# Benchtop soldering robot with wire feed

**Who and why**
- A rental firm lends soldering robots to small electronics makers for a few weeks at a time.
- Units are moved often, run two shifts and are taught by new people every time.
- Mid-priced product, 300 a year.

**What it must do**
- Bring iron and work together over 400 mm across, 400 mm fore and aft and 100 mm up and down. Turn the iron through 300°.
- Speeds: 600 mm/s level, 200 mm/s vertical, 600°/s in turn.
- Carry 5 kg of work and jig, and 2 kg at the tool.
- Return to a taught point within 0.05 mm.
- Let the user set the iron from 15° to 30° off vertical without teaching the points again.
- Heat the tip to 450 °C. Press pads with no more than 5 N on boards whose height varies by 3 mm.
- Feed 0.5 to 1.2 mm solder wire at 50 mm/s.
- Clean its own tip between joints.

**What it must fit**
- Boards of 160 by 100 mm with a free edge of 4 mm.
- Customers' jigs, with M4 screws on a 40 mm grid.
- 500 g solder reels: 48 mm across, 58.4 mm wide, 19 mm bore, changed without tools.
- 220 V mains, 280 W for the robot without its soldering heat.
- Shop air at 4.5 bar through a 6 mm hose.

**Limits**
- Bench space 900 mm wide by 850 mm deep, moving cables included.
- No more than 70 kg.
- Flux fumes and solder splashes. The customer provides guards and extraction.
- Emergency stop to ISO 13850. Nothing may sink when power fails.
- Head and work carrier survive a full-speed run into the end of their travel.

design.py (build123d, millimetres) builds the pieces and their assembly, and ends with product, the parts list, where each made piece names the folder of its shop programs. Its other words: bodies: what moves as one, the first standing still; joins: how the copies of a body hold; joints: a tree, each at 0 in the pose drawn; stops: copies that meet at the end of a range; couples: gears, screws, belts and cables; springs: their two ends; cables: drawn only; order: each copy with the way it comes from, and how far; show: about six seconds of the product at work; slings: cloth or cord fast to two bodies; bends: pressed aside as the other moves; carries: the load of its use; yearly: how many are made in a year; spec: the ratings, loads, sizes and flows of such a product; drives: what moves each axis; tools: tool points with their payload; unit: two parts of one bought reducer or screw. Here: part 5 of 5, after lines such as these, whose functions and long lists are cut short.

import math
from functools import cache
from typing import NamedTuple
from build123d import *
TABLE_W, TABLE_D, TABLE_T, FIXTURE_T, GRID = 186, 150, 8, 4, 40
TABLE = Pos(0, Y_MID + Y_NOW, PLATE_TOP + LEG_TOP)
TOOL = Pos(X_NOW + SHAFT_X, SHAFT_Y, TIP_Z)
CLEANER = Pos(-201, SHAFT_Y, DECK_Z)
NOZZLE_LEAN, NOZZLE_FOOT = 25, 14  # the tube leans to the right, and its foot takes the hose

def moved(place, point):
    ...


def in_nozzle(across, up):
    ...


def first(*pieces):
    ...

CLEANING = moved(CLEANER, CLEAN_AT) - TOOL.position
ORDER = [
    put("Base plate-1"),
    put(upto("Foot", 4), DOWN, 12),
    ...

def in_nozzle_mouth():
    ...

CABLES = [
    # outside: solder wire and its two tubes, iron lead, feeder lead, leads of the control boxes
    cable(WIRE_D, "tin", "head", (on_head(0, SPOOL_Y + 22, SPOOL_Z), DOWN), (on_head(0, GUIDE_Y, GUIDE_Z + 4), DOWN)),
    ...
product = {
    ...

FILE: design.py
    # X and Y: 1.2 N m on a 9.55 mm radius holds 125 N. Z: 0.7 N m on a 10 mm lead at 90% holds 390 N. At full speed 60% and 50% are left.
    # R: 0.45 N m through 4 to 1 at 95% holds 1.7 N m, and the motor feels a sixteenth of the tool's inertia.
    "drives": [
        *({"joint": axis, "by": [f"Axis motor-{k}", f"Axis rotor-{k}"], "rated": 75, "peak": 125, "speed": 600} for k, axis in enumerate("XY", 1)),
        {"joint": "Z", "by": first("Z motor", "Z rotor"), "rated": 200, "peak": 390, "speed": 200, "brake": True},
        {"joint": "R", "by": first("R motor", "R rotor"), "rated": 1.1, "peak": 1.7, "speed": 600},
        {"joint": "feed", "by": first("Feed motor", "Feed rotor"), "rated": 0.25, "peak": 0.4, "speed": 290},
    ],
    "tools": [{"on": "Offset bracket-1", "at": TOOL.position, "payload_kg": 2}, {"on": "Table-1", "at": moved(TABLE, (0, 0, TABLE_T + FIXTURE_T)), "payload_kg": 5}],
    "carries": [{"on": ["Fixture-1"], "newtons": 50}],
    "cables": CABLES,
    "order": ORDER,
    "show": [
        {"move": {"X": 60, "Y": -40, "R": 60}, "seconds": 0.8},
        {"move": {"Z": -101}, "seconds": 0.6},
        {"move": {"feed": 30}, "seconds": 0.4},
        {"move": {"Z": -60, "feed": 20}, "seconds": 0.3},
        {"move": {"X": 140, "Y": 30, "R": -100}, "seconds": 0.8},
        {"move": {"Z": -101}, "seconds": 0.4},
        {"move": {"feed": 50}, "seconds": 0.4},
        {"move": {"Z": 0, "feed": 40}, "seconds": 0.6},
        {"move": {"X": CLEANING.X, "Y": -250, "R": 0}, "seconds": 1.1},
        {"move": {"Z": CLEANING.Z}, "seconds": 0.4},
        {"move": {"Z": 0}, "seconds": 0.4},
        {"move": {"X": 0, "Y": 0, "feed": 0}, "seconds": 0.8},
    ],
    "spec": {
        "grams": 55000, "volts": 220, "watts": 280, "hot": {"Iron tip-1": 380, "Iron heater-1": 380},
        "flows": [{"of": "air", "bar": 4.5, "in": moved(CLEANER, in_nozzle(0, 5 - NOZZLE_FOOT)), "out": moved(CLEANER, in_nozzle_mouth()), "bore": 2.5}],
    },
}
